We need a water-cooled motor spindle for our CNC routers, about 2,000 a year. Customers cut wood, plastic and aluminium all day in dust and chips, and they want at least 3.5 kW at the cutter above 15,000 rpm. The router's drive gives three-phase 380 V, up to 300 Hz and 8 A. Its cable has a size 20 round plug with four pins, and earth has to go through it. Shops already own ER25 collets and nuts to DIN 6499 and will use shanks up to 16 mm. Run-out in the taper should stay under 0.01 mm.

The spindle goes through a closed ring clamp with a 110 mm bore that grips 130 mm of its length. So the body is 110 h7, nothing may stick out past 110 mm anywhere, and squeezing the clamp must not pinch a bearing. Keep it under 430 mm long with nut and hose fittings, and under 20 kg, because one person fits it. Count on cutting forces at the nose of 500 N sideways, 300 N push and 500 N pull. The shaft must not lift off its bearing seats under any of these.

The router supplies 3 litres a minute of inhibited water at up to 3 bar through 8 x 6 mm hose. There's also clean dry air at 2 bar through 6 mm tube, up to 70 litres a minute, if you have a use for it. Worn bearings must be replaceable without scrapping the motor.

---

**1. What the clamp, the drive and the cutter ask for**

The closed ring clamp puts every hose and cable on the rear face, so water and air for the front must travel inside the 110 mm body. At 4 kW and 18,000 rpm the torque is only 4,000 / 1,885 = 2.1 N m. The harder cases are the side force on the overhung nose, the axial forces, and heat. I allow 600 W of losses. At 3 l/min the water warms by 600 / (0.05 x 4,186) = 2.9 K, so the supply is ample if the water passes close to the stator.

**2. Two poles, directly on the shaft**

At 300 Hz a two-pole field turns at 18,000 rpm. Four poles would give 9,000 rpm and miss the speed. An induction rotor with a copper cage runs from the drive without a position sensor. With about 3% slip it turns at 17,450 rpm.

The stator is 80 mm outside, 50 mm in the bore and 100 mm long, with 24 slots. With 72 turns a phase, the gap carries about 0.48 T. Teeth 2 mm wide at a 6.5 mm pitch then see about 1.6 T, near the useful limit of the sheet. The radial air gap is 0.35 mm. The 20 bars are brazed into copper end rings.

**3. Bearings clear of the clamp, and one end free to grow**

The front pair, 7007C in P4 grade, sits ahead of the body. The rear pair, 7005C, sits at its back end. Between the body's front edge and the slide bush lie 178 mm for the 130 mm clamp.

Fixing both ends would be simpler. But the pairs are 228 mm apart, and a shaft 70 K warmer than the housing grows 228 x 12e-6 x 70 = 0.19 mm, which would load the balls without limit. So the front pair, back to back, fixes the shaft. The rear tandem pair sits in a seat that slides in a bronze bush. Six springs push it rearward with 6 x 12 N/mm x 2.5 mm = 180 N, and 0.19 mm of growth changes that by only 14 N.

The front preload is also 180 N. A ball pair unloads at about 2.83 times its preload, 509 N; this matched pair is sold for 550 N, but I count on the lower figure. The rear springs pull the shaft rearward, so push is the worse case: 300 + 180 = 480 N. Pull leaves 500 - 180 = 320 N.

Side force acts 59 mm ahead of the first bearing's centre. It bends the shaft most at the 28.4 mm relief groove in front of the rotor: 121 N x 161 mm / 2,249 mm³ = 8.7 MPa. Even tripled for the notch, that is 26 MPa, against a bending fatigue strength of over 400 MPa. The shaft is sized by its bearings and by stiffness, not by strength.

**4. Water to the nose and back in one jacket**

A single spiral would bring the water forward and leave it there. A 5 mm return drilling in the 9.6 mm wall between stator bore and spiral floor would leave 2.3 mm each side over the jacket's length, too little for drill drift. A double spiral needs no such hole: one start runs forward, the other back.

Each channel is 11.5 x 2.9 mm, or 33 mm², against 20 mm² in the 5 mm drillings. Two dams split the ring groove at the front, so the water has to go 300 degrees round the front housing behind the bearings. A stainless body, shrunk on and welded at both ends, closes the channels.

**5. Air instead of a rubbing seal**

The neck runs at pi x 0.0338 x 300 = 32 m/s. Nitrile lips last to about half that. I use the router's air: a 1.5 mm orifice feeds a ring space in the nose, and eight 1.2 mm jets blow it out through a 0.3 mm gap. A grooved locknut forms a labyrinth behind. The air crosses the jacket in a 3 mm hole, with at least 3 mm of wall to the water.

**6. Materials that follow the bearings**

- Front housing: stainless 430. Over 40 K, stainless 304 would open a 62 mm seat by 0.012 mm relative to the bearing; 430 closes it by about 0.004 mm, which takes up the whole 0.004 mm fit, so the effect on preload has to be worked out.
- Body, jacket and rear housing: stainless 304, which welds well and resists the water.
- Shaft: 42CrMo4, nitrided, for a hard taper.
- Rear seat: 42CrMo4, to grow with its bearings.
- Rear cover: plated aluminium 6061-T6, light and conductive for the earth screw.

**7. Making 2,000 a year**

- Body and jacket: turned. Matching 1.5 mm chamfers form the weld vee. The air hole is gun-drilled from both ends. Holes beside the seams are cut after welding, and the outside is ground last.
- Housings and rear seat: turned, milled, drilled and ground, with reliefs at the ground shoulders. The slanted air hole starts on a spot face square to the drill.
- Caps, cover and spring plate: turned, drilled and plated, with fits masked.
- Shaft: turned, nitrided with threads stopped off, then ground, taper included.
- Spacers: hardened and ground in pairs to one length, since a difference would change the preload.
- Cores: stamped from 0.35 mm sheet; the volume repays the tool.
- Cage: bars sawn, rings turned and drilled, all brazed in the core with 0.05 mm for the filler.
- Slot liners and wedges: die-cut and folded aramid paper.
- Bought: bearings, collet, nut, O-rings, screws, dowels, fittings, socket and flow switch.

**8. Assembly from both ends**

1. Tack the dams into the jacket, shrink and weld the body on, leak-test, then drill and tap the ends.
2. Wind the stator and shrink it in from the rear against a step.
3. Braze the cage, grind the core, shrink it onto the shaft between two balance rings, and balance.
4. Fit front bearings, spacers and locknut. Slide the front housing over them from the rear; its 54 mm shoulder bore passes the 49.3 mm rotor. Add cap and dust cover.
5. Slide this cartridge in from the front and screw the flange down.
6. Fit rear housing, seat, bearings, locknut, springs and spring plate.
7. Draw the leads through the cover, close it, solder the socket outside and screw it on.
8. Add fittings, collet and nut. Run in by speed steps. Pack the flow switch in the box.

A dowel at each ported joint lets it close one way only, so water and air holes always line up.

**9. Check against the brief**

- Power, 3.5 kW: to be tested. 8 A at 380 V is 5.3 kVA, so power factor times efficiency must reach 0.67; I expect 4 kW at 7.7 A.
- Speed, 15,000 rpm: met by the 300 Hz field; 17,450 rpm is to be confirmed under load.
- Drive cable and earth: met, with three phases and earth on four pins.
- ER25 and 16 mm shanks: met; the bore behind the taper is 16.5 mm.
- Run-out, 0.01 mm: to be tested.
- 110 mm envelope: met; hose nuts reach a radius of 53 mm. For h7 the last grinding must leave the body at 109.965 to 110.000 mm, to be measured.
- Clamp, 130 mm: met, with 178 mm clear of bearings.
- Length, 430 mm: met at 390 mm.
- Mass, 20 kg: met at 17.5 kg, summed over the pieces.
- Axial forces without lift-off: not shown. Acting alone they reach 480 N against 509 N, and scatter in springs and preload can use up those 6%. That scatter, the side force and the preload of a warm pair must go into one sum, then be tested; if the pair lifts off, it needs more preload or softer rear springs.
- Side force: shaft stress is low, 26 MPa with the notch; bearing lift-off and temperature to be tested.
- Water, 3 l/min at up to 3 bar: flow and seals to be tested. The 3.5 m of spiral should take about 0.3 bar, plus the drillings.
- Air, 70 l/min: to be tested; I expect about 45.
- Dust: to be tested. With the air off, only the labyrinth protects the bearings, so I must ask the buyer whether the router can keep it on during every cut.
- Bearing change: met, but the water must be drained and the socket unsoldered.

One more weak spot stays open. The rear seat has 0.012 mm of play cold, and a 40 K rise about doubles it, because bronze and 304 grow more than the seat. The rear housing must change to 430, like the front one, and the warm play be recalculated so that the seat still slides. 
Another I can't accept: no pin is left for a winding sensor, so the drive's overload trip will not notice lost water, and an overheated winding amid wood dust can burn someone or start a fire. So each spindle is to come with a flow switch, loose in the box, to fit in the return hose; it isn't in the model yet and has to join the bought parts. Its contact opens below 1.5 l/min, where the water still warms by only 600 / (0.025 x 4,186) = 5.7 K. It is wired to the drive's stop input so that an open contact or a broken wire stops the motor. If all 600 W stayed in the 0.79 kg winding, it would warm by 600 / (0.79 x 385) = 2 K a second, so a stop within 10 s costs 20 K at most. Two more things are still open, and I won't release the spindle without them: the buyer's word that the drive has such an input, and a test with the water shut off that shows the drive stopping in time.

design.py (build123d, millimetres) builds the pieces and their assembly, and ends with product, the parts list, where each made piece names the folder of its shop programs. Its other words: bodies: what moves as one, the first standing still; joins: how the copies of a body hold; joints: a tree, each at 0 in the pose drawn; after: joints that move first; stops: copies that meet at the end of a range; springs: their two ends; order: each copy with the way it comes from, and how far; show: about six seconds of the product at work; stands: false if it is held, hung or bolted down; mounted: what a wall, door or bench holds; comes_out: pulls right out; part_of: the larger machine; seat: steadied by a rider; in_place: wound, tied or threaded where it sits; yearly: how many are made in a year; spec: the ratings, loads, sizes and flows of such a product; harnesses: wires and cables with their ends, holds and runs, cut to length. Part 1 of 2:

FILE: design.py
"""Water-cooled CNC spindle motor: 110 mm, 4 kW, 380 V, 8 A, 300 Hz, 18,000 rpm, ER25."""
from collections import namedtuple
from math import cos, radians, sin, sqrt, tan

from build123d import *


# Each piece has its axis on z and its front face at z = 0.
# Outlines run front to rear as (diameter, z), with a third size for a chamfer (+) or a radius (-).
# Grooves (outside) and recesses (in the bore) are (floor diameter, z, width).
Turned = namedtuple("Turned", "outside bore grooves recesses", defaults=((), ()))
# Holes on a circle: tap is (diameter, pitch, depth), seat a counterbore (diameter, depth), lean the slant toward the axis.
Holes = namedtuple("Holes", "circle angles z way d depth tap seat lean", defaults=(0, 0, None, None, 0))
Bearing = namedtuple("Bearing", "d D width inner outer")
REARWARD, FORWARD, INWARD = 1, -1, 0
SQUARE, DIAGONAL = range(0, 360, 90), range(45, 360, 90)

# Threads and fits
M3, M4, M5, M6 = (3, 0.5), (4, 0.7), (5, 0.8), (6, 1)
M4_HEAD, M5_HEAD = (7.5, 5), (9, 5.3)
G_EIGHTH = (9.73, 0.907)  # ISO 228 G1/8
SLIP, SLIDE, PRESS, BODY_SHRINK, ROTOR_SHRINK, STATOR_SHRINK = 0.02, 0.03, 0.02, 0.03, 0.04, 0.05  # on the diameter
BEARING_FIT, BEARING_PLAY = 0.002, 0.004  # seats are ground to suit the P4 rings: inner tight, outer free
NIP = 0.02  # cap and rear seat are ground to fit, so that the outer rings are clamped
THREAD_RELIEF, GRIND_RELIEF = 2.5, 2
WELD_EDGE = 1.5  # on body and jacket: a 90 degree vee in each end face, wide enough for the torch to reach its root
EDGE, SEAM_EDGE, LEAD_IN = 0.3, 0.15, 0.5

# Outside
BODY_D, NOSE_D, RING_D, NECK_D = 110, 85, 84, 33.8
DUST_L, CAP_L, NOSE_L, FLANGE_L, BODY_L, COVER_L = 9, 8.5, 44.5, 12, 213, 34
NUT_AHEAD = 43.5  # of the dust cover
FRAME_TURN, SHAFT_TURN, NUT_TURN, COLLET_TURN = 7, 27, -3, -5

# Screw circles, and the angles at which water and air run
NOSE_CIRCLE, FLANGE_CIRCLE, PORT_CIRCLE = 72, 96, 90
REAR_CIRCLE = 92  # water holes, screws and dowels of the rear housing
CAP_ANGLES = [a + FRAME_TURN for a in SQUARE]
INLET = 300
OUTLET, AIR, FEED = 120, 150, 180
WATER_D, CROSS_D, AIR_D = 5, 5.5, 3
SMALL_CORD, WATER_SEAL, AIR_SEAL, SOCKET_SEAL = 1.5, (8.5, 1.2), (6.5, 1.2), (24, 1.2)  # O-ring recesses
LARGE_CORD, GLAND_W, GLAND_DEEP = 2, 3, 1.5  # O-ring grooves

# A dowel at each joint that water or air crosses, so that it closes one way only
PIN_D, DOWEL_L, DOWEL_SUNK, DOWEL_ANGLE = 3, 8, 5, 345
DOWEL_SEAT = Holes(REAR_CIRCLE, [DOWEL_ANGLE], 0, REARWARD, d=PIN_D - PRESS, depth=DOWEL_SUNK + 1)
DOWEL_HOLE = DOWEL_SEAT._replace(d=PIN_D + 0.2, depth=DOWEL_L - DOWEL_SUNK + 1)

# Bearings (ISO 15) and spacers (outside, bore, length)
FRONT = Bearing(d=35, D=62, width=14, inner=44, outer=53)  # 7007C
REAR = Bearing(d=25, D=47, width=12, inner=32, outer=40)  # 7005C
FRONT_SPACER_L, REAR_SPACER_L = 16, 4
SHOULDER_BORE, SEAT_BORE = FRONT.outer + 1, REAR.outer + 1
FRONT_INNER, FRONT_OUTER = (42, FRONT.d + SLIDE, FRONT_SPACER_L), (FRONT.D - 0.1, SHOULDER_BORE, FRONT_SPACER_L)
REAR_INNER, REAR_OUTER = (31, REAR.d + SLIDE, REAR_SPACER_L), (REAR.D - 0.1, SEAT_BORE, REAR_SPACER_L)
FRONT_SET, REAR_SET = 2 * FRONT.width + FRONT_SPACER_L, 2 * REAR.width + REAR_SPACER_L
LOCK_PITCH, FRONT_LOCK_D, FRONT_LOCK_L, REAR_LOCK_D, REAR_LOCK_L = 1, 50, 11, 38, 9
CAP_SPIGOT_L, SEAT_FLOOR, HUB_D, HUB_L = 3, 3, 80.2, 33

# Motor: two poles, with a brazed copper cage; the shaft carries a quarter of the rotor's flux
STATOR_D, STATOR_BORE, STACK_L, STACK_Z, AIR_GAP = 80, 50, 100, 52, 0.35
SLOTS, SLOT_MOUTH, SLOT_TOP, SLOT_FLOOR, SLOT_R, TOOTH = 24, 2, 25.8, 32.2, 1, 2
LINER_T, WEDGE_T, WEDGE_R, WEDGE_LEG, CUFF = 0.2, 0.3, 0.6, 2.5, 3
WEDGE_END, LINER_L = SLOT_TOP + WEDGE_LEG, STACK_L + 2 * CUFF
END_TURN_D, END_TURN_BORE, END_TURN_L = 70, 53, 22
ROTOR_D, ROTOR_BORE = STATOR_BORE - 2 * AIR_GAP, 29
BARS, BAR_D, BAR_HOLE, BAR_CIRCLE = 20, 3.5, 3.55, 44.6
END_RING_BORE, END_RING_L = 36, 7
BAR_L, END_RING = STACK_L + 2 * END_RING_L, (ROTOR_D, END_RING_BORE, END_RING_L)
BAR_HOLES = Holes(BAR_CIRCLE, range(0, 360, 360 // BARS), 0, REARWARD, d=BAR_HOLE, depth=END_RING_L)

# Balance rings, one against each end of the stack: their rims are drilled to balance the built rotor
BALANCE_D, BALANCE_RIM, BALANCE_HUB, BALANCE_BORE = 44, 8, END_RING_BORE - 2, ROTOR_BORE + ROTOR_SHRINK - PRESS
BALANCE_L = BALANCE_RIM + END_RING_L + 1
BALANCE_RING = Turned(
    outside=[(BALANCE_D, 0, EDGE), (BALANCE_D, BALANCE_RIM, EDGE), (BALANCE_HUB, BALANCE_RIM), (BALANCE_HUB, BALANCE_L, EDGE)],
    bore=[(BALANCE_BORE, 0, LEAD_IN), (BALANCE_BORE, BALANCE_L, LEAD_IN)])

# Collet: DIN 6499 ER25 for a 6 mm shank, slit eight times from each end
ER, COLLET_L, SHANK_D, COLLET_FACE_D, COLLET_SUNK = 25, 34, 6, 20.2, 0.3
SLITS, SLIT_W, WEB_D = 8, 0.5, 14.5
HEAD_L, GROOVE_D, GROOVE_W, GAUGE_Z, WEB_L = 5, 22, 3.1, 11.7, 7
TAPER, CONE = 2 * tan(radians(8)), 2 * tan(radians(30))
COLLET = Turned(
    outside=[(COLLET_FACE_D, 0), (COLLET_FACE_D + CONE * HEAD_L, HEAD_L),
             *[(ER + TAPER * (GAUGE_Z - z), z) for z in (HEAD_L + GROOVE_W, COLLET_L)]],
    bore=[(SHANK_D, 0), (SHANK_D, COLLET_L)],
    grooves=[(GROOVE_D, HEAD_L, GROOVE_W)])

# Stations along the spindle, from the face of the flange
X_NOSE = -NOSE_L
X_CAP = X_NOSE - CAP_L
X_DUST = X_CAP - DUST_L
X_NUT = X_DUST - NUT_AHEAD
X_COLLET = X_NUT + COLLET_SUNK
X_SHAFT = X_COLLET + GAUGE_Z
X_FRONT_SET = X_NOSE + CAP_SPIGOT_L
X_BODY = FLANGE_L
X_STACK = X_BODY + STACK_Z
X_COVER = X_BODY + BODY_L
X_HUB = X_COVER - HUB_L
X_REAR_SET = X_HUB + SEAT_FLOOR
X_PLATE = X_REAR_SET + REAR_SET
X_END = X_COVER + COVER_L

# Collet nut: DIN 6499 ER25, M32 x 1.5
NUT_D, NUT_L, NUT_FACE_D, NUT_BEVEL_L, NUT_MOUTH, NUT_THREAD = 42, 22.5, 32, 3, 20.8, (32, 1.5)
NUT_SLOTS, NUT_SLOT_W, NUT_SLOT_L, NUT_SLOT_DEEP, NUT_SLOT_EDGE = 6, 6, 12.5, 2.5, 0.5
LIP_D, LIP_OFFSET, LIP_Z, LIP_L = 25.8, 0.7, 5.7, 1.5  # off-centre extractor: the tilted collet's head clicks through, 0.2 tight
CHAMBER_D, CHAMBER_Z, NUT_RELIEF = 28, 4.2, 3
NUT = Turned(
    outside=[(NUT_FACE_D, 0), (NUT_D, NUT_BEVEL_L), (NUT_D, NUT_L, 0.8)],
    bore=[(NUT_MOUTH, 0), (NUT_MOUTH, COLLET_SUNK + (NUT_MOUTH - COLLET_FACE_D) / CONE),
          (COLLET_FACE_D + CONE * (CHAMBER_Z - COLLET_SUNK), CHAMBER_Z), (CHAMBER_D, CHAMBER_Z), (CHAMBER_D, LIP_Z),
          (GROOVE_D, LIP_Z), (GROOVE_D, LIP_Z + LIP_L), (NUT_THREAD[0], LIP_Z + LIP_L), (NUT_THREAD[0], NUT_L, 0.2)],
    recesses=[(NUT_THREAD[0] + 0.4, LIP_Z + LIP_L, NUT_RELIEF)])

# Shaft: DIN 6499 ER25 nose
NECK_Z, FLATS, FLATS_END = 16, 30, 29.5
TOOL_BORE, TOOL_BORE_L = 16.5, 45
COLLAR_D, TAIL_D = 41, 28.8
TAPER_L = (ER - TOOL_BORE) / TAPER
FRONT_Z, ROTOR_Z, REAR_Z = X_FRONT_SET - X_SHAFT, X_STACK - BALANCE_L - X_SHAFT, X_REAR_SET - X_SHAFT
ROTOR_END = ROTOR_Z + STACK_L + 2 * BALANCE_L
LOCK_Z, COLLAR_Z, TAIL_Z = FRONT_Z - FRONT_LOCK_L, FRONT_Z + FRONT_SET, REAR_Z + REAR_SET
NECK_END, SHAFT_L = LOCK_Z - (FRONT.d - NECK_D) / 2, TAIL_Z + REAR_LOCK_L + 0.5
FRONT_SEAT_D, ROTOR_SEAT_D, REAR_SEAT_D = FRONT.d + BEARING_FIT, ROTOR_BORE + ROTOR_SHRINK, REAR.d + BEARING_FIT
SHAFT = Turned(
    outside=[(NUT_THREAD[0], 0, 1), (NUT_THREAD[0], NECK_Z),
             (NECK_D, NECK_Z, EDGE), (NECK_D, NECK_END),
             (FRONT.d, LOCK_Z), (FRONT.d, FRONT_Z - 1),
             (FRONT_SEAT_D, FRONT_Z), (FRONT_SEAT_D, COLLAR_Z),
             (COLLAR_D, COLLAR_Z, EDGE), (COLLAR_D, ROTOR_Z, EDGE),
             (ROTOR_SEAT_D, ROTOR_Z), (ROTOR_SEAT_D, ROTOR_END),
             (TAIL_D, ROTOR_END + 1), (TAIL_D, REAR_Z),
             (REAR_SEAT_D, REAR_Z), (REAR_SEAT_D, TAIL_Z),
             (REAR.d, TAIL_Z + 1), (REAR.d, SHAFT_L, 0.7)],
    bore=[(ER, 0), (TOOL_BORE, TAPER_L), (TOOL_BORE, TOOL_BORE_L), (0, TOOL_BORE_L + 3), (0, SHAFT_L)],
    grooves=[(NUT_THREAD[0] - 2.2, NECK_Z - THREAD_RELIEF, THREAD_RELIEF),
             (FRONT.d - 1.5, FRONT_Z + 0.5 - THREAD_RELIEF, THREAD_RELIEF),
             (FRONT.d - 0.6, COLLAR_Z - GRIND_RELIEF, GRIND_RELIEF), (ROTOR_BORE - 0.6, ROTOR_Z, GRIND_RELIEF),
             (REAR.d - 0.6, REAR_Z, GRIND_RELIEF), (REAR.d - 1.5, TAIL_Z - 0.5, THREAD_RELIEF)])

# Locknuts, set with thread locker: M35 x 1 with labyrinth grooves, and M25 x 1 left hand
FRONT_LOCKNUT = Turned(
    outside=[(FRONT_LOCK_D, 0, EDGE), (FRONT_LOCK_D, FRONT_LOCK_L - 1), (FRONT.inner - 1, FRONT_LOCK_L)],
    bore=[(FRONT.d, 0, 0.2), (FRONT.d, FRONT_LOCK_L, 0.2)],
    grooves=[(FRONT_LOCK_D - 2, z, 2) for z in (2, 6.5)])
REAR_LOCKNUT = Turned(
    outside=[(REAR.inner - 1, 0), (REAR_LOCK_D, 1), (REAR_LOCK_D, REAR_LOCK_L, EDGE)],
    bore=[(REAR.d, 0, 0.2), (REAR.d, REAR_LOCK_L, 0.2)])
FRONT_LOCK_HOLES = Holes(42, SQUARE, 0, REARWARD, d=3, depth=4)
REAR_LOCK_HOLES = Holes(32, SQUARE, REAR_LOCK_L, FORWARD, d=3, depth=4)

# Dust cover and bearing cap; a ring space between them feeds seal air to the labyrinth
LABYRINTH_D, PLENUM_D, PLENUM_BORE, PLENUM_L = FRONT_LOCK_D + 0.6, 62, 56, 5
SLEEVE_D, SLEEVE_SEAT = PLENUM_BORE - 2 * SLIP, PLENUM_L + 1.5  # the cover's sleeve enters the cap and shuts the ring space
DUST_SPIGOT_END, DUST_END, CAP_END = DUST_L + 1.8, DUST_L + SLEEVE_SEAT - 0.3, CAP_L + CAP_SPIGOT_L + NIP
AIR_SLOT_W, AIR_SLOT_DEEP, ORIFICE_D = 4, 4, 1.5  # the orifice meters 45 l/min at 2 bar
DUST_BORE = NECK_D + 0.6
DUST_COVER = Turned(
    outside=[(RING_D, 0, -1.2), (RING_D, DUST_L, SEAM_EDGE), (PLENUM_D - 2 * SLIP, DUST_L),
             (PLENUM_D - 2 * SLIP, DUST_SPIGOT_END), (SLEEVE_D, DUST_SPIGOT_END), (SLEEVE_D, DUST_END)],
    bore=[(DUST_BORE, 0, 0.2), (DUST_BORE, DUST_L - 0.5), (LABYRINTH_D, DUST_L - 0.5), (LABYRINTH_D, DUST_END)])
DUST_SCREWS = Holes(NOSE_CIRCLE, CAP_ANGLES, 0, REARWARD, d=4.5, depth=DUST_L, seat=M4_HEAD)
DUST_PINS = Holes(56, [a - 45 for a in CAP_ANGLES[::2]], 0, REARWARD, d=3, depth=2)  # to turn it on its spigot
AIR_JETS = Holes(PLENUM_BORE, range(0, 360, 45), DUST_L + 3.2, INWARD, d=1.2, depth=3.5)
CAP = Turned(
    outside=[(RING_D, 0, SEAM_EDGE), (RING_D, CAP_L, EDGE), (FRONT.D - 2 * SLIP, CAP_L), (FRONT.D - 2 * SLIP, CAP_END, EDGE)],
    bore=[(PLENUM_D, 0, LEAD_IN), (PLENUM_D, PLENUM_L), (PLENUM_BORE, PLENUM_L, SEAM_EDGE), (PLENUM_BORE, SLEEVE_SEAT),
          (LABYRINTH_D, SLEEVE_SEAT), (LABYRINTH_D, CAP_END, EDGE)],
    recesses=[(LABYRINTH_D + 3, SLEEVE_SEAT + 1.5, 2)])
CAP_SCREWS = Holes(NOSE_CIRCLE, CAP_ANGLES, 0, REARWARD, d=4.5, depth=CAP_L)
CAP_AIR = Holes(NOSE_CIRCLE, [AIR], 0, REARWARD, d=ORIFICE_D, depth=CAP_L)
CAP_LOCATOR = DOWEL_HOLE._replace(circle=NOSE_CIRCLE, depth=CAP_L)

# Front housing
JOINT_Z = NOSE_L + FLANGE_L
SPIGOT_D, SPIGOT_L, SHOULDER_Z, FRONT_BORE = 62, 13, CAP_SPIGOT_L + FRONT_SET, FRONT.D + BEARING_PLAY
CHANNEL_CIRCLE, CHANNEL_W, CHANNEL_DEEP, CHANNEL_ARC = 73, 5, 12, (OUTLET - FEED) % 360  # water round the bearing seat
SPIGOT_GLANDS = 3.5, 8  # two O-rings between it and the motor
GLAND_CIRCLE, GLAND_FLAT, GLAND_BEND = 84, 38, 15  # the outer O-ring lies in a D, so that the air crosses outside it
AIR_LEAN, AIR_SPOT_FACE = 30, (AIR_D, 2.5)  # the slanted air hole starts on a spot face, square to its drill
FRONT_HOUSING = Turned(
    outside=[(NOSE_D, 0, 0.5), (NOSE_D, NOSE_L, -0.9), (BODY_D, NOSE_L, 0.6), (BODY_D, JOINT_Z, SEAM_EDGE),
             (SPIGOT_D - SLIP, JOINT_Z), (SPIGOT_D - SLIP, JOINT_Z + SPIGOT_L, LEAD_IN)],
    bore=[(FRONT_BORE, 0, LEAD_IN), (FRONT_BORE, SHOULDER_Z), (SHOULDER_BORE, SHOULDER_Z), (SHOULDER_BORE, JOINT_Z + SPIGOT_L, EDGE)],
    grooves=[(SPIGOT_D - 2 * GLAND_DEEP, JOINT_Z + z, GLAND_W) for z in SPIGOT_GLANDS],
    recesses=[(FRONT.D + 0.5, SHOULDER_Z - GRIND_RELIEF, GRIND_RELIEF)])
FLANGE_SCREWS = Holes(FLANGE_CIRCLE, SQUARE, NOSE_L, REARWARD, d=5.5, depth=FLANGE_L, seat=M5_HEAD)
JACKING = Holes(FLANGE_CIRCLE, DIAGONAL[::2], JOINT_Z, FORWARD, d=5, depth=FLANGE_L, tap=(*M6, FLANGE_L))
NOSE_TAPS = Holes(NOSE_CIRCLE, CAP_ANGLES, 0, REARWARD, d=3.3, depth=12, tap=(*M4, 9))
NOSE_AIR = [Holes(NOSE_CIRCLE, [AIR], 0, REARWARD, d=3.5, depth=41, seat=AIR_SEAL),
            Holes(PORT_CIRCLE, [AIR], JOINT_Z, FORWARD, seat=AIR_SEAL)]
FLANGE_AIR = Holes(PORT_CIRCLE + 2 * AIR_SEAL[1] * tan(radians(AIR_LEAN)), [AIR], JOINT_Z, FORWARD,
                   d=2.5, depth=20, seat=AIR_SPOT_FACE, lean=AIR_LEAN)
NOSE_DOWEL = DOWEL_SEAT._replace(circle=NOSE_CIRCLE)
FLANGE_LOCATOR = DOWEL_HOLE._replace(circle=FLANGE_CIRCLE, z=JOINT_Z, way=FORWARD)

# Cooling jacket: water runs forward in one start of a double spiral and back in the other
# Two dams part the ring groove where the starts end, so that it has to pass through the front housing.
JACKET_D, FRONT_WALL, END_TURN_ROOM = 105, 25.5, STATOR_D - 1
HEADER_D, HEADER_Z, HEADER_W, DAM_ANGLES = JACKET_D - 2 * PIN_D, 16.5, 12, (AIR, AIR + 180)
SPIRAL_D, SPIRAL_W, SPIRAL_LEAD, SPIRAL_TURNS = HEADER_D + 0.2, 11.5, 30, 5.5
SPIRAL_Z = HEADER_Z + (HEADER_W - SPIRAL_W) / 2
SPIRAL_END = SPIRAL_Z + SPIRAL_TURNS * SPIRAL_LEAD
FEED_Z, INLET_Z = HEADER_Z + 3, SPIRAL_END + SPIRAL_W / 2
JACKET = Turned(
    outside=[(JACKET_D, 0, WELD_EDGE), (JACKET_D, BODY_L, WELD_EDGE)],
    bore=[(SPIGOT_D + 1.6, 0), (SPIGOT_D, 2), (SPIGOT_D, FRONT_WALL, EDGE), (END_TURN_ROOM, FRONT_WALL), (END_TURN_ROOM, STACK_Z),
          (STATOR_D, STACK_Z), (STATOR_D, STACK_Z + STACK_L), (HUB_D, STACK_Z + STACK_L + 2),
          (HUB_D, BODY_L - 2), (HUB_D + 1.2, BODY_L)],
    grooves=[(HEADER_D, HEADER_Z, HEADER_W)],
    recesses=[(STATOR_D + 0.6, STACK_Z, 3)])
JACKET_DOWELS = [DOWEL_SEAT._replace(circle=FLANGE_CIRCLE), DOWEL_SEAT._replace(z=BODY_L, way=FORWARD)]
JACKET_FRONT = [Holes(FLANGE_CIRCLE, SQUARE, 0, REARWARD, d=4.2, depth=13, tap=(*M5, 11)),
                Holes(CHANNEL_CIRCLE, (FEED, OUTLET), 0, REARWARD, d=WATER_D, depth=FEED_Z + 3)]
JACKET_REAR = [Holes(REAR_CIRCLE, DIAGONAL, BODY_L, FORWARD, d=4.2, depth=13, tap=(*M5, 11)),
               Holes(REAR_CIRCLE, (INLET, OUTLET), BODY_L, FORWARD, d=WATER_D, depth=BODY_L - INLET_Z + 3.5)]
JACKET_AIR = [Holes(PORT_CIRCLE, [AIR], z, way, d=AIR_D, depth=BODY_L / 2 + 1) for z, way in ((0, REARWARD), (BODY_L, FORWARD))]
WATER_CROSS = [Holes(JACKET_D, (INLET, OUTLET), INLET_Z, INWARD, d=CROSS_D, depth=7.5),
               Holes(JACKET_D, (FEED, OUTLET), FEED_Z, INWARD, d=CROSS_D, depth=17)]

# Body: shrunk over the jacket and welded at both ends
BODY = Turned(
    outside=[(BODY_D, 0, SEAM_EDGE), (BODY_D, BODY_L, SEAM_EDGE)],
    bore=[(JACKET_D - BODY_SHRINK, 0, WELD_EDGE), (JACKET_D - BODY_SHRINK, BODY_L, WELD_EDGE)])

# Rear housing, floating seat and spring plate: six springs preload the rear pair with 180 N
REAR_FLANGE_D, WELL_D, HOUSING_L = 104, 75, HUB_L + FLANGE_L
HUB_SEAL, HUB_GLAND_Z, COVER_SEAL = 77, 18, 77  # O-rings between the motor and the ports and screws
BUSH_BORE, BUSH_D, BUSH_L, BUSH_COLLAR, BUSH_COLLAR_L = 55, 60, 25, 62, 1.5
BUSH_END = BUSH_COLLAR_L + BUSH_L - 0.5
SEAT_D, SEAT_L, SEAT_FLANGE_L, REAR_BORE = 74, SEAT_FLOOR + REAR_SET, 5, REAR.D + BEARING_PLAY
SLIDE_D, SLIDE_L = BUSH_BORE - SLIDE, SEAT_L - SEAT_FLANGE_L  # pressed in, the bush closes by 0.018 and leaves 0.012 of play
FLOAT = SLIDE_L - BUSH_L
SPRING_CIRCLE, SPRING_ANGLES = 68, range(0, 360, 60)
SPRING_D, SPRING_WIRE, SPRING_COILS, SPRING_FREE, SPRING_L = 5, 0.9, 8, 18.5, 16
PLATE_L, HOOD_D, HOOD_L, HOOD_DEEP, PLATE_CIRCLE, PLATE_ANGLES = 3, 45, 13, 11, 64, range(90, 360, 120)
PIN, PIN_L, PIN_SUNK = 30, 12, 7.5
LEADS = 270
SPRING_NOTCHES, LEAD_NOTCH = (SPRING_CIRCLE, SPRING_ANGLES, SPRING_D + 1), (SPRING_CIRCLE - 2, [LEADS], 10)
REAR_HOUSING = Turned(
    outside=[(HUB_D - SLIP, 0, LEAD_IN), (HUB_D - SLIP, HUB_L),
             (REAR_FLANGE_D - 0.1, HUB_L, EDGE), (REAR_FLANGE_D - 0.1, HOUSING_L, LEAD_IN)],
    bore=[(BUSH_D, 0, EDGE), (BUSH_D, BUSH_L, EDGE), (WELL_D, BUSH_L), (WELL_D, HOUSING_L, EDGE)],
    grooves=[(HUB_D - 2 * GLAND_DEEP, HUB_GLAND_Z, GLAND_W)])
HOUSING_SCREWS = Holes(REAR_CIRCLE, DIAGONAL, HOUSING_L, FORWARD, d=5.5, depth=FLANGE_L, seat=M5_HEAD)
HOUSING_TAPS = Holes(PORT_CIRCLE, SQUARE, HOUSING_L, FORWARD, d=4.2, depth=FLANGE_L, tap=(*M5, FLANGE_L))
HOUSING_FACES = (HUB_L, REARWARD), (HOUSING_L, FORWARD)
HOUSING_WATER = [Holes(REAR_CIRCLE, (INLET, OUTLET), *face, d=WATER_D, depth=FLANGE_L / 2 + 0.5, seat=WATER_SEAL)
                 for face in HOUSING_FACES]
HOUSING_AIR = [Holes(PORT_CIRCLE, [AIR], *face, d=AIR_D, depth=FLANGE_L / 2 + 0.5, seat=AIR_SEAL) for face in HOUSING_FACES]
SPRING_POCKETS = Holes(SPRING_CIRCLE, SPRING_ANGLES, BUSH_L, FORWARD, seat=(SPRING_D + 0.5, SPRING_L + BUSH_L - SEAT_L))
LEAD_HOLE = Holes(SPRING_CIRCLE, [LEADS], BUSH_L, FORWARD, d=5.5, depth=BUSH_L)
PIN_HOLE = Holes(SPRING_CIRCLE, [PIN], BUSH_L, FORWARD, d=PIN_D - PRESS, depth=PIN_SUNK + 1)
HOUSING_LOCATOR = DOWEL_HOLE._replace(z=HUB_L)
HOUSING_DOWEL = DOWEL_SEAT._replace(angles=[DOWEL_ANGLE - 270], z=HOUSING_L, way=FORWARD)
BUSH = Turned(
    outside=[(BUSH_COLLAR, 0, EDGE), (BUSH_COLLAR, BUSH_COLLAR_L), (BUSH_D + PRESS, BUSH_COLLAR_L), (BUSH_D + PRESS, BUSH_END, LEAD_IN)],
    bore=[(BUSH_BORE, 0, EDGE), (BUSH_BORE, BUSH_END, EDGE)],
    grooves=[(BUSH_D - 0.4, BUSH_COLLAR_L, GRIND_RELIEF)])
SEAT = Turned(
    outside=[(SLIDE_D, 0, LEAD_IN), (SLIDE_D, SLIDE_L), (SEAT_D, SLIDE_L, EDGE), (SEAT_D, SEAT_L, EDGE)],
    bore=[(SEAT_BORE, 0, EDGE), (SEAT_BORE, SEAT_FLOOR + NIP), (REAR_BORE, SEAT_FLOOR + NIP), (REAR_BORE, SEAT_L, LEAD_IN)],
    grooves=[(BUSH_BORE - 0.6, z, GRIND_RELIEF) for z in (7, 15, SLIDE_L - GRIND_RELIEF)],  # the first two hold grease
    recesses=[(REAR.D + 0.5, SEAT_FLOOR + NIP, GRIND_RELIEF)])
SEAT_TAPS = Holes(PLATE_CIRCLE, PLATE_ANGLES, SEAT_L, FORWARD, d=2.5, depth=SEAT_FLANGE_L, tap=(*M3, SEAT_FLANGE_L))
SEAT_PIN = Holes(SPRING_CIRCLE, [PIN], SEAT_L, FORWARD, d=PIN_D + 0.2, depth=SEAT_FLANGE_L)
PLATE = Turned(
    outside=[(SEAT_D, 0, EDGE), (SEAT_D, PLATE_L, EDGE), (HOOD_D, PLATE_L, -1), (HOOD_D, HOOD_L, -1.5)],
    bore=[(SEAT_BORE, 0, EDGE), (SEAT_BORE, HOOD_DEEP), (0, HOOD_DEEP), (0, HOOD_L)])
PLATE_SCREWS = Holes(PLATE_CIRCLE, PLATE_ANGLES, 0, REARWARD, d=3.4, depth=PLATE_L)

# Rear cover: it bears on the rear housing, and its skirt stops just short of the body
SEAM = 0.2
CAVITY_D, CAVITY_L, COVER_GLAND_W, COVER_GLAND_DEEP = 71, 22, 2, 1.15
SOCKET_D, SOCKET_CIRCLE = 20, 22 * sqrt(2)  # size 20 flange socket, screws on a 22 square
COVER = Turned(
    outside=[(BODY_D, SEAM, SEAM_EDGE), (BODY_D, COVER_L, -1.5)],
    bore=[(REAR_FLANGE_D, SEAM, 0.8), (REAR_FLANGE_D, FLANGE_L), (CAVITY_D, FLANGE_L, LEAD_IN), (CAVITY_D, CAVITY_L),
          (SOCKET_D, CAVITY_L, 2), (SOCKET_D, COVER_L - SOCKET_SEAL[1]),
          (SOCKET_SEAL[0], COVER_L - SOCKET_SEAL[1]), (SOCKET_SEAL[0], COVER_L)])
COVER_SCREWS = Holes(PORT_CIRCLE, SQUARE, COVER_L, FORWARD, d=5.5, depth=COVER_L - FLANGE_L, seat=M5_HEAD)
WATER_PORTS = Holes(REAR_CIRCLE, (INLET, OUTLET), FLANGE_L, REARWARD, d=WATER_D, depth=11)
AIR_PORT = Holes(PORT_CIRCLE, [AIR], COVER_L, FORWARD, d=AIR_D, depth=COVER_L - FLANGE_L)
PORT_TAPS = Holes(PORT_CIRCLE, (INLET, OUTLET, AIR), COVER_L, FORWARD, d=8.8, depth=12, tap=(*G_EIGHTH, 9))
SOCKET_TAPS = Holes(SOCKET_CIRCLE, DIAGONAL, COVER_L, FORWARD, d=2.5, depth=9, tap=(*M3, 7.5))
EARTH_TAP = Holes(50, [LEADS], CAVITY_L, REARWARD, d=3.3, depth=10, tap=(*M4, 8.5))
COVER_LOCATOR = DOWEL_HOLE._replace(angles=HOUSING_DOWEL.angles, z=FLANGE_L)

# Bought fittings and socket
FITTING_HEX, FITTING_HEX_L, HOSE_THREAD = 13, 9, (12, 1)
HOSE_NUT_HEX, HOSE_NUT_L, HOSE_NUT_Z, HOSE_NUT_TURN = 14, 12.5, 13, 20
STUD_L, HOSE_THREAD_END, HOSE_NUT_TAP, NIPPLE_END, AIR_FITTING_L = 7, 19, 7, 25, 17
SOCKET_L, SOCKET_BARREL, SOCKET_FLANGE, SOCKET_FLANGE_L, CUP_CIRCLE, CUP_L = 15, 24, 30, 2, 8, 8
LUG_T, WASHER_T = 0.8, 0.5

UP = (Align.CENTER, Align.CENTER, Align.MIN)
FLIP = Rot(180, 0, 0)


def polar(circle, angle, z=0):
    return Vector(circle / 2 * cos(radians(angle)), circle / 2 * sin(radians(angle)), z)


def mouths(holes):
    """A plane at the mouth of each hole, looking into it."""
    slope = tan(radians(holes.lean)) if holes.way else 1
    return [Plane(polar(holes.circle, a, holes.z), z_dir=polar(-2 * slope, a, holes.way)) for a in holes.angles]


def ring(d, bore, length, edge=0):
    return Turned([(d, 0, edge), (d, length, edge)], [(bore, 0, edge), (bore, length, edge)])


def half_section(shape):
    corners = shape.outside + shape.bore[::-1]
    with BuildSketch(Plane.XZ, mode=Mode.PRIVATE) as section:
        Polygon(*[(d / 2, z) for d, z, *_ in corners], align=None)
        for d, z, edge in [c for c in corners if any(c[2:])]:
            corner = section.vertices().sort_by_distance((d / 2, z, 0))[0]
            (chamfer if edge > 0 else fillet)(corner, abs(edge))
        for grooves, side in ((shape.grooves, Align.MIN), (shape.recesses, Align.MAX)):
            for d, z, width in grooves:
                with Locations((d / 2, z)):
                    Rectangle(d / 2, width, align=(side, Align.MIN), mode=Mode.SUBTRACT)
    return section.sketch


def drill(*patterns):
    for holes in patterns:
        with Locations(*mouths(holes)):
            for d, *_, depth in filter(None, [holes.d and (holes.d, holes.depth), holes.tap, holes.seat]):
                Cylinder(d / 2, depth, align=UP, mode=Mode.SUBTRACT)


def gland_outline(offset=0):
    """The D in which the flange O-ring lies."""
    with BuildSketch(mode=Mode.PRIVATE) as outline:
        Circle(GLAND_CIRCLE / 2 + offset)
        split(bisect_by=Plane.YZ.offset(GLAND_FLAT + offset), keep=Keep.BOTTOM)
        fillet(outline.vertices(), GLAND_BEND + offset)
    return Rot(0, 0, AIR) * outline.sketch


def notches(*patterns):
    """Round-ended notches that open outward."""
    with BuildSketch(mode=Mode.PRIVATE) as cut:
        for circle, angles, width in patterns:
            with PolarLocations(circle / 2 + width, len(angles), angles[0]):
                SlotCenterToCenter(2 * width, width)
    return cut.sketch


def slot_side(top, floor, inset):
    """The flank of a parallel-sided stator tooth."""
    half = radians(180 / SLOTS)
    return [(x, x * tan(half) - (TOOTH / 2 + inset) / cos(half)) for x in (top, floor)]


def slot_section(top, inset=0):
    side = slot_side(top, SLOT_FLOOR - inset, inset)
    with BuildSketch(mode=Mode.PRIVATE) as slot:
        Polygon(*[(x, -y) for x, y in side], *side[::-1], align=None)
        fillet(slot.vertices().group_by(Axis.X)[-1], SLOT_R - inset)
    return slot.sketch


def wedge_section(inset=0):
    side = slot_side(SLOT_TOP + inset, WEDGE_END, LINER_T + inset)
    with BuildSketch(mode=Mode.PRIVATE) as wedge:
        Polygon(*[(x, -y) for x, y in side], *side[::-1], align=None)
        fillet(wedge.vertices().group_by(Axis.X)[0], WEDGE_R - inset)
    return wedge.sketch


def turned(shape):
    with BuildPart() as piece:
        revolve(half_section(shape), Axis.Z)
    return piece.part


def make_body():
    with BuildPart() as body:
        revolve(half_section(BODY), Axis.Z)
    return body.part


def make_cooling_jacket():
    with BuildPart() as half_turn:
        with BuildLine():
            Helix(SPIRAL_LEAD, SPIRAL_LEAD / 2, SPIRAL_D / 2)
        with BuildSketch(Plane.XZ), Locations((SPIRAL_D / 2, 0)):
            Rectangle(JACKET_D - SPIRAL_D, SPIRAL_W, align=Align.MIN)
        sweep(is_frenet=True)
    with BuildPart() as jacket:
        revolve(half_section(JACKET), Axis.Z)
        for n in range(round(2 * SPIRAL_TURNS)):
            with Locations((0, 0, SPIRAL_Z + n * SPIRAL_LEAD / 2)), PolarLocations(0, 2, DAM_ANGLES[0]):
                add(half_turn.part, mode=Mode.SUBTRACT)
        drill(*JACKET_FRONT, *JACKET_REAR, *JACKET_AIR, *JACKET_DOWELS, *WATER_CROSS)
    return jacket.part


def make_front_housing():
    with BuildPart() as housing:
        revolve(half_section(FRONT_HOUSING), Axis.Z)
        with BuildSketch(Plane.XY.offset(JOINT_Z)):
            with BuildLine(mode=Mode.PRIVATE):
                channel = CenterArc((0, 0), CHANNEL_CIRCLE / 2, FEED, CHANNEL_ARC)
            SlotArc(channel, CHANNEL_W)
        extrude(amount=-CHANNEL_DEEP, mode=Mode.SUBTRACT)
        with BuildSketch(Plane.XY.offset(JOINT_Z)):
            add(gland_outline(GLAND_W / 2))
            add(gland_outline(-GLAND_W / 2), mode=Mode.SUBTRACT)
        extrude(amount=-GLAND_DEEP, mode=Mode.SUBTRACT)
        drill(FLANGE_SCREWS, JACKING, NOSE_TAPS, *NOSE_AIR, FLANGE_AIR, NOSE_DOWEL, FLANGE_LOCATOR)
    return housing.part


def make_bearing_cap():
    with BuildPart() as cap:
        revolve(half_section(CAP), Axis.Z)
        with BuildSketch(), PolarLocations((NOSE_CIRCLE + PLENUM_BORE) / 4, 1, AIR):
            SlotCenterToCenter((NOSE_CIRCLE - PLENUM_BORE) / 2, AIR_SLOT_W)
        extrude(amount=AIR_SLOT_DEEP, mode=Mode.SUBTRACT)
        drill(CAP_SCREWS, CAP_AIR, CAP_LOCATOR)
    return cap.part


def make_dust_cover():
    with BuildPart() as cover:
        revolve(half_section(DUST_COVER), Axis.Z)
        drill(DUST_SCREWS, DUST_PINS, AIR_JETS)
        chamfer(cover.edges().group_by(Axis.Z)[0].group_by(SortBy.LENGTH)[1], EDGE)
    return cover.part


def make_shaft():
    with BuildPart() as shaft:
        revolve(half_section(SHAFT), Axis.Z)
        with BuildSketch(Plane.XY.offset(NECK_Z)), PolarLocations(FLATS / 2, 2):
            Rectangle(NECK_D - FLATS, NECK_D, align=(Align.MIN, Align.CENTER))
        extrude(amount=FLATS_END - NECK_Z, mode=Mode.SUBTRACT)
    return shaft.part


def make_front_locknut():
    with BuildPart() as nut:
        revolve(half_section(FRONT_LOCKNUT), Axis.Z)
        drill(FRONT_LOCK_HOLES)
    return nut.part


def make_rear_locknut():
    with BuildPart() as nut:
        revolve(half_section(REAR_LOCKNUT), Axis.Z)
        drill(REAR_LOCK_HOLES)
    return nut.part


def make_front_inner_spacer():
    return turned(ring(*FRONT_INNER, EDGE))


def make_front_outer_spacer():
    return turned(ring(*FRONT_OUTER, EDGE))


def make_rear_inner_spacer():
    return turned(ring(*REAR_INNER, EDGE))


def make_rear_outer_spacer():
    return turned(ring(*REAR_OUTER, EDGE))


def make_stator_core(stock=0):
    slot = slot_section(SLOT_TOP)
    with BuildPart() as core:
        with BuildSketch():
            Circle((STATOR_D + STATOR_SHRINK + stock) / 2)
            Circle(STATOR_BORE / 2, mode=Mode.SUBTRACT)
            with PolarLocations(0, SLOTS):
                add(slot, mode=Mode.SUBTRACT)
            with PolarLocations(SLOT_TOP, SLOTS):
                Rectangle(2 * SLOT_MOUTH, SLOT_MOUTH, mode=Mode.SUBTRACT)
        extrude(amount=STACK_L)
    return core.part


def make_slot_liner():
    with BuildPart() as liner:
        with BuildSketch():
            add(slot_section(SLOT_TOP))
            add(slot_section(SLOT_TOP, LINER_T), mode=Mode.SUBTRACT)
        extrude(amount=LINER_L)
    return liner.part


def make_slot_wedge():
    """Its legs lap the liner, so that no wire sees iron."""
    with BuildPart() as wedge:
        with BuildSketch():
            add(wedge_section())
            add(wedge_section(WEDGE_T), mode=Mode.SUBTRACT)
        extrude(amount=LINER_L)
    return wedge.part


def make_winding():
    end_turns = turned(ring(END_TURN_D, END_TURN_BORE, END_TURN_L - CUFF, -2))
    coil_side = slot_section(WEDGE_END, LINER_T) + wedge_section(WEDGE_T)
    with BuildPart() as winding:
        with BuildSketch(Plane.XY.offset(-2 * CUFF)), PolarLocations(0, SLOTS):
            add(coil_side)
        extrude(amount=LINER_L + 2 * CUFF)
        with Locations((0, 0, -END_TURN_L), (0, 0, STACK_L + CUFF)):
            add(end_turns)
    return winding.part


def make_rotor_core(stock=0):
    with BuildPart() as core:
        with BuildSketch():
            Circle((ROTOR_D + stock) / 2)
            Circle((ROTOR_BORE - stock) / 2, mode=Mode.SUBTRACT)
            with PolarLocations(BAR_CIRCLE / 2, BARS):
                Circle(BAR_HOLE / 2, mode=Mode.SUBTRACT)
        extrude(amount=STACK_L)
    return core.part


def make_cage_bar():
    with BuildPart() as bar:
        Cylinder(BAR_D / 2, BAR_L, align=UP)
    return bar.part


def make_cage_ring():
    with BuildPart() as end_ring:
        revolve(half_section(ring(*END_RING)), Axis.Z)
        drill(BAR_HOLES)
    return end_ring.part


def make_balance_ring():
    return turned(BALANCE_RING)


def make_rear_housing():
    with BuildPart() as housing:
        revolve(half_section(REAR_HOUSING), Axis.Z)
        drill(HOUSING_SCREWS, HOUSING_TAPS, *HOUSING_WATER, *HOUSING_AIR, SPRING_POCKETS, LEAD_HOLE, PIN_HOLE,
              HOUSING_LOCATOR, HOUSING_DOWEL)
    return housing.part


def make_slide_bush():
    return turned(BUSH)


def make_rear_seat():
    with BuildPart() as seat:
        revolve(half_section(SEAT), Axis.Z)
        extrude(notches(SPRING_NOTCHES, LEAD_NOTCH), SEAT_L, mode=Mode.SUBTRACT)
        drill(SEAT_TAPS, SEAT_PIN)
    return seat.part


def make_spring_plate():
    with BuildPart() as plate:
        revolve(half_section(PLATE), Axis.Z)
        extrude(notches(LEAD_NOTCH), PLATE_L, mode=Mode.SUBTRACT)
        drill(PLATE_SCREWS)
    return plate.part


def make_preload_spring():
    return turned(ring(SPRING_D, SPRING_D - 2 * SPRING_WIRE, SPRING_L))


def make_rear_cover():
    with BuildPart() as cover:
        revolve(half_section(COVER), Axis.Z)
        with BuildSketch(Plane.XY.offset(FLANGE_L)):
            Circle(COVER_SEAL / 2 + COVER_GLAND_W)
            Circle(COVER_SEAL / 2, mode=Mode.SUBTRACT)
        extrude(amount=COVER_GLAND_DEEP, mode=Mode.SUBTRACT)
        drill(COVER_SCREWS)
        chamfer(cover.edges().group_by(Axis.Z)[-1].group_by(SortBy.LENGTH)[0], EDGE)
        drill(WATER_PORTS, AIR_PORT, PORT_TAPS, SOCKET_TAPS, EARTH_TAP, COVER_LOCATOR)
    return cover.part


# Bought parts
def make_collet():
    with BuildPart() as collet:
        revolve(half_section(COLLET), Axis.Z)
        for start, inner, z, length in ((0, 0, 0, COLLET_L - WEB_L),  # slits from the front
                                        (180 / SLITS, 0, WEB_L, COLLET_L),  # slits from the rear
                                        (180 / SLITS, WEB_D, 0, WEB_L)):  # which run out past the web
            with BuildSketch(Plane.XY.offset(z)), PolarLocations((inner + ER) / 2, SLITS, start):
                Rectangle(ER, SLIT_W)
            extrude(amount=length, mode=Mode.SUBTRACT)
    return collet.part


def make_collet_nut():
    with BuildPart() as nut:
        revolve(half_section(NUT), Axis.Z)
        with Locations((LIP_OFFSET, 0, LIP_Z)):
            Cylinder(LIP_D / 2, LIP_L, align=UP, mode=Mode.SUBTRACT)
        for angle in range(0, 360, 360 // NUT_SLOTS):
            with BuildSketch(Plane(polar(NUT_D, angle), x_dir=(0, 0, 1), z_dir=polar(2, angle))):
                SlotOverall(2 * NUT_SLOT_L, NUT_SLOT_W)
            extrude(amount=NUT_SLOT_DEEP, both=True, mode=Mode.SUBTRACT)
        rim = nut.faces().sort_by(SortBy.AREA)[-1]
        chamfer(rim.edges().filter_by_position(Axis.Z, NUT_BEVEL_L + EDGE, NUT_SLOT_L + EDGE), NUT_SLOT_EDGE)
    return nut.part


def make_inner_ring(b):
    """The raceway has its shoulder on one side."""
    return turned(Turned([(b.inner - 2, 0), (b.inner - 2, b.width / 2), (b.inner, b.width / 2 + 1), (b.inner, b.width)],
                         [(b.d, 0, EDGE), (b.d, b.width, EDGE)]))


def make_outer_ring(b):
    return turned(Turned([(b.D, 0, 0.6), (b.D, b.width, 0.6)],
                         [(b.outer, 0), (b.outer, 1), (b.inner - 1.94, 1), (b.inner - 1.94, b.width / 2),
                          (b.inner + 0.06, b.width / 2 + 1), (b.inner + 0.06, b.width - 1), (b.outer, b.width - 1), (b.outer, b.width)]))


def make_pin(length):
    return turned(Turned([(PIN_D, 0, EDGE), (PIN_D, length, EDGE)], [(0, 0), (0, length)]))


def make_cap_screw(d, length):
    head, key = {3: (5.5, 2.5), 4: (7, 3), 5: (8.5, 4)}[d]  # ISO 4762
    with BuildPart() as screw:
        revolve(half_section(Turned([(d, -length, d / 8), (d, 0), (head, 0), (head, d, d / 10)], [(0, -length), (0, d)])), Axis.Z)
        with BuildSketch(Plane.XY.offset(d)):
            RegularPolygon(key / 2, 6, major_radius=False)
        extrude(amount=-0.55 * d, mode=Mode.SUBTRACT)
    return screw.part


def make_set_screw(d):
    with BuildPart() as screw:  # ISO 4026, as long as it is thick
        revolve(half_section(Turned([(d, -d, d / 10), (d, 0)], [(0, -d), (0, 0)])), Axis.Z)
        with BuildSketch():
            RegularPolygon(d / 4, 6, major_radius=False)
        extrude(amount=-0.4 * d, mode=Mode.SUBTRACT)
    return screw.part


def make_o_ring(bore, cord):
    with BuildPart() as seal:
        Torus((bore + cord) / 2, cord / 2)
    return seal.part


def make_flange_o_ring():
    path = gland_outline().wire()
    with BuildPart() as seal:
        with BuildSketch(Plane(path @ 0, z_dir=path % 0)):
            Circle(LARGE_CORD / 2)
        sweep(path=path)
    return seal.part


def make_port_seal(recess):
    return make_o_ring(recess[0] - 2 * SMALL_CORD, SMALL_CORD)


def hexagon_bar(shape, across_flats):
    with BuildPart() as piece:
        revolve(half_section(shape), Axis.Z)
        with BuildSketch():
            RegularPolygon(across_flats / 2, 6, major_radius=False)
        extrude(amount=shape.outside[-1][1], both=True, mode=Mode.INTERSECT)
    return piece.part


def make_water_fitting():
    return hexagon_bar(Turned(
        [(G_EIGHTH[0], -STUD_L, 0.6), (G_EIGHTH[0], 0), (14.8, 0, 0.8), (14.8, FITTING_HEX_L, 0.8), (HOSE_THREAD[0], FITTING_HEX_L),
         (HOSE_THREAD[0], HOSE_THREAD_END, 0.6), (6.2, HOSE_THREAD_END), (6.2, 22), (7, 22.5), (6, NIPPLE_END)],
        [(WATER_D, -STUD_L), (WATER_D, NIPPLE_END)]), FITTING_HEX)


def make_hose_nut():
    return hexagon_bar(Turned(
        [(13.6, 0), (16, 0.8), (16, 6.5), (13, 8.5), (10.5, HOSE_NUT_L, -0.6)],
        [(HOSE_THREAD[0], 0), (HOSE_THREAD[0], HOSE_NUT_TAP), (8.2, 11), (8.2, HOSE_NUT_L)]), HOSE_NUT_HEX)


def make_air_fitting():
    return hexagon_bar(Turned(
        [(G_EIGHTH[0], -STUD_L, 0.6), (G_EIGHTH[0], 0), (14.8, 0, 0.7), (14.8, 8, 0.7),
         (12, 8), (12, 14), (8, 14), (8, 15), (11, 15), (11, AIR_FITTING_L)],
        [(4, -STUD_L), (4, 1), (6, 1), (6, AIR_FITTING_L)]), FITTING_HEX)


def make_power_socket():
    with BuildPart() as socket:
        revolve(half_section(Turned([(SOCKET_D - 1, -CUP_L / 2), (SOCKET_D - 1, 0), (SOCKET_BARREL, 0), (SOCKET_BARREL, SOCKET_L, 0.5)],
                                    [(0, -CUP_L / 2), (0, 4), (17, 4), (17, SOCKET_L)])), Axis.Z)
        with BuildSketch():
            RectangleRounded(SOCKET_FLANGE, SOCKET_FLANGE, 3)
            with PolarLocations(SOCKET_CIRCLE / 2, 4, 45):
                Circle(1.7, mode=Mode.SUBTRACT)
        extrude(amount=SOCKET_FLANGE_L)
        with Locations((0, 0, -CUP_L)), PolarLocations(CUP_CIRCLE / 2, 4):
            Cylinder(1.25, CUP_L + SOCKET_L - 2, align=UP)
    return socket.part


def at(x, circle=0, angle=0, turn=FRAME_TURN):
    return Location((x, 0, BODY_D / 2), (0, 90, 0)) * Rot(0, 0, -90 - turn) * Pos(polar(circle, angle))


def seated(x, holes):
    """The places of screws on the floors of their counterbores."""
    return [at(x) * mouth.offset(holes.seat[1]).location * FLIP for mouth in mouths(holes)]


def sealed(x, patterns):
    """The places of O-rings in their recesses."""
    return [at(x) * mouth.offset(holes.seat[1] / 2).location for holes in patterns for mouth in mouths(holes)]


# The front pair stands back to back and fixes the shaft both ways; the rear pair floats, in tandem.
FRONT_BEARINGS = [at(X_FRONT_SET + FRONT.width) * FLIP, at(X_FRONT_SET + FRONT_SET - FRONT.width)]
REAR_BEARINGS = [at(X_REAR_SET), at(X_PLATE - REAR.width)]
DOWELS = [at(x) * mouths(holes)[0].offset(DOWEL_SUNK - DOWEL_L).location
          for x, holes in zip((X_NOSE, X_BODY, X_BODY, X_HUB), (NOSE_DOWEL, *JACKET_DOWELS, HOUSING_DOWEL))]
SLOT_PLACES = [at(X_STACK - CUFF) * Rot(0, 0, n * 360 / SLOTS) for n in range(SLOTS)]

if __name__ == "__main__":
    liner, wedge, flange_screw = make_slot_liner(), make_slot_wedge(), make_cap_screw(5, 16)
    assembly = Compound(children=[
        at(X_BODY) * make_cooling_jacket(),  # Cooling jacket-1
        at(X_BODY) * make_body(),  # Body-1
        *[at(X_BODY + HEADER_Z, HEADER_D + PIN_D, a) * make_pin(HEADER_W) for a in DAM_ANGLES],  # Dam
        at(X_STACK) * make_stator_core(),  # Stator core-1
        *[place * liner for place in SLOT_PLACES],  # Slot liner
        *[place * wedge for place in SLOT_PLACES],  # Slot wedge
        at(X_STACK) * make_winding(),  # Winding-1
        at(X_SHAFT, turn=SHAFT_TURN) * make_shaft(),  # Shaft-1
        at(X_STACK) * make_rotor_core(),  # Rotor core-1

        *[at(X_STACK - END_RING_L, BAR_CIRCLE, a) * make_cage_bar() for a in BAR_HOLES.angles],  # Cage bar
        *[at(X_STACK + z) * make_cage_ring() for z in (-END_RING_L, STACK_L)],  # Cage ring
        at(X_STACK - BALANCE_L) * make_balance_ring(),  # Balance ring-1
        at(X_STACK + STACK_L + BALANCE_L) * FLIP * make_balance_ring(),  # Balance ring-2
        at(X_COLLET, turn=COLLET_TURN) * make_collet(),  # Collet-1
        at(X_NUT, turn=NUT_TURN) * make_collet_nut(),  # Collet nut-1
        at(X_NOSE) * make_front_housing(),  # Front housing-1
        *[place * make_inner_ring(FRONT) for place in FRONT_BEARINGS],  # Front bearing inner ring
        *[place * make_outer_ring(FRONT) for place in FRONT_BEARINGS],  # Front bearing outer ring
        at(X_FRONT_SET + FRONT.width) * make_front_inner_spacer(),  # Front inner spacer-1
        at(X_FRONT_SET + FRONT.width) * make_front_outer_spacer(),  # Front outer spacer-1
        at(X_FRONT_SET - FRONT_LOCK_L) * make_front_locknut(),  # Front locknut-1
        at(X_CAP) * make_bearing_cap(),  # Bearing cap-1
        at(X_DUST) * make_dust_cover(),  # Dust cover-1
        *[place * make_cap_screw(4, 20) for place in seated(X_DUST, DUST_SCREWS)],  # Nose screw
        *[place * flange_screw for place in seated(X_NOSE, FLANGE_SCREWS) + seated(X_HUB, HOUSING_SCREWS)],  # Flange screw
        *[at(EDGE, FLANGE_CIRCLE, a) * FLIP * make_set_screw(6) for a in JACKING.angles],  # Flange plug
        at(X_BODY - GLAND_DEEP / 2) * make_flange_o_ring(),  # Flange O-ring-1
        *[at(X_BODY + z + GLAND_W / 2) * make_o_ring(SPIGOT_D - 2 * GLAND_DEEP, LARGE_CORD) for z in SPIGOT_GLANDS],  # Spigot O-ring
        *[place * make_port_seal(WATER_SEAL) for place in sealed(X_HUB, HOUSING_WATER)],  # Water O-ring
        *[place * make_port_seal(AIR_SEAL) for place in sealed(X_NOSE, NOSE_AIR) + sealed(X_HUB, HOUSING_AIR)],  # Air O-ring
        at(X_HUB) * make_rear_housing(),  # Rear housing-1
        *[place * make_pin(DOWEL_L) for place in DOWELS],  # Dowel
        at(X_HUB - BUSH_COLLAR_L) * make_slide_bush(),  # Slide bush-1
        at(X_HUB + BUSH_L - PIN_SUNK, SPRING_CIRCLE, PIN) * make_pin(PIN_L),  # Guide pin-1
        at(X_HUB) * make_rear_seat(),  # Rear seat-1
        *[place * make_inner_ring(REAR) for place in REAR_BEARINGS],  # Rear bearing inner ring
        *[place * make_outer_ring(REAR) for place in REAR_BEARINGS],  # Rear bearing outer ring
        at(X_REAR_SET + REAR.width) * make_rear_inner_spacer(),  # Rear inner spacer-1
        at(X_REAR_SET + REAR.width) * make_rear_outer_spacer(),  # Rear outer spacer-1
        at(X_PLATE) * make_rear_locknut(),  # Rear locknut-1
        *[at(X_PLATE - SPRING_L, SPRING_CIRCLE, a) * make_preload_spring() for a in SPRING_ANGLES],  # Preload spring
        at(X_PLATE) * make_spring_plate(),  # Spring plate-1
        *[at(X_PLATE + PLATE_L, PLATE_CIRCLE, a) * make_cap_screw(3, 8) for a in PLATE_ANGLES],  # Plate screw
        at(X_HUB + HUB_GLAND_Z + GLAND_W / 2) * make_o_ring(HUB_SEAL, LARGE_CORD),  # Hub O-ring-1
        at(X_COVER + FLANGE_L + COVER_GLAND_DEEP / 2) * make_o_ring(COVER_SEAL, SMALL_CORD),  # Cover O-ring-1
        at(X_COVER) * make_rear_cover(),  # Rear cover-1
        *[place * make_cap_screw(5, 25) for place in seated(X_COVER, COVER_SCREWS)],  # Cover screw
        at(X_COVER + CAVITY_L - LUG_T, EARTH_TAP.circle, LEADS) * FLIP * turned(ring(9, 4.3, WASHER_T)),  # Earth washer-1
        at(X_COVER + CAVITY_L - LUG_T - WASHER_T, EARTH_TAP.circle, LEADS) * FLIP * make_cap_screw(4, 8),  # Earth screw-1
        at(X_END - SOCKET_SEAL[1] / 2) * make_port_seal(SOCKET_SEAL),  # Socket O-ring-1
        at(X_END) * make_power_socket(),  # Power socket-1
        *[at(X_END + SOCKET_FLANGE_L, SOCKET_CIRCLE, a) * make_cap_screw(3, 8) for a in DIAGONAL],  # Socket screw
        *[at(X_END, PORT_CIRCLE, a) * make_water_fitting() for a in (INLET, OUTLET)],  # Water fitting
        *[at(X_END + HOSE_NUT_Z, PORT_CIRCLE, a) * Rot(0, 0, HOSE_NUT_TURN) * make_hose_nut() for a in (INLET, OUTLET)],  # Hose nut
        at(X_END, PORT_CIRCLE, AIR) * make_air_fitting(),  # Air fitting-1
    ])


def point(x, circle=0, angle=0):
    return list(at(x, circle, angle).position)


def copies(name, last, first=1):
    return [f"{name}-{n}" for n in range(first, last + 1)]


def thread(male, size, start, end):
    return {"male": male, "d": size[0], "pitch": size[1], "from": [0, 0, start], "to": [0, 0, end]}


def made(name, material, finish, **more):
    return {name: {"folder": name.lower().replace(" ", "_"), "material": material, "finish": finish, **more}}


def from_front(travel, *names):
    return {"put": list(names), "from": [-1, 0, 0], "travel": travel}


def from_rear(travel, *names):
    return {"put": list(names), "from": [1, 0, 0], "travel": travel}


def outward(angle):
    return list(at(0, 2, angle).position - at(0).position)


# Sold as a matched pair: between spacers of one length it has 180 N of preload, and lifts off at 550 N.
FRONT_BEARING = {"bought": "high-speed angular contact ball bearing 7007C P4 DB, 35 x 62 x 14, greased", "finish": "steel",
                 "material": "bearing steel 100Cr6"}
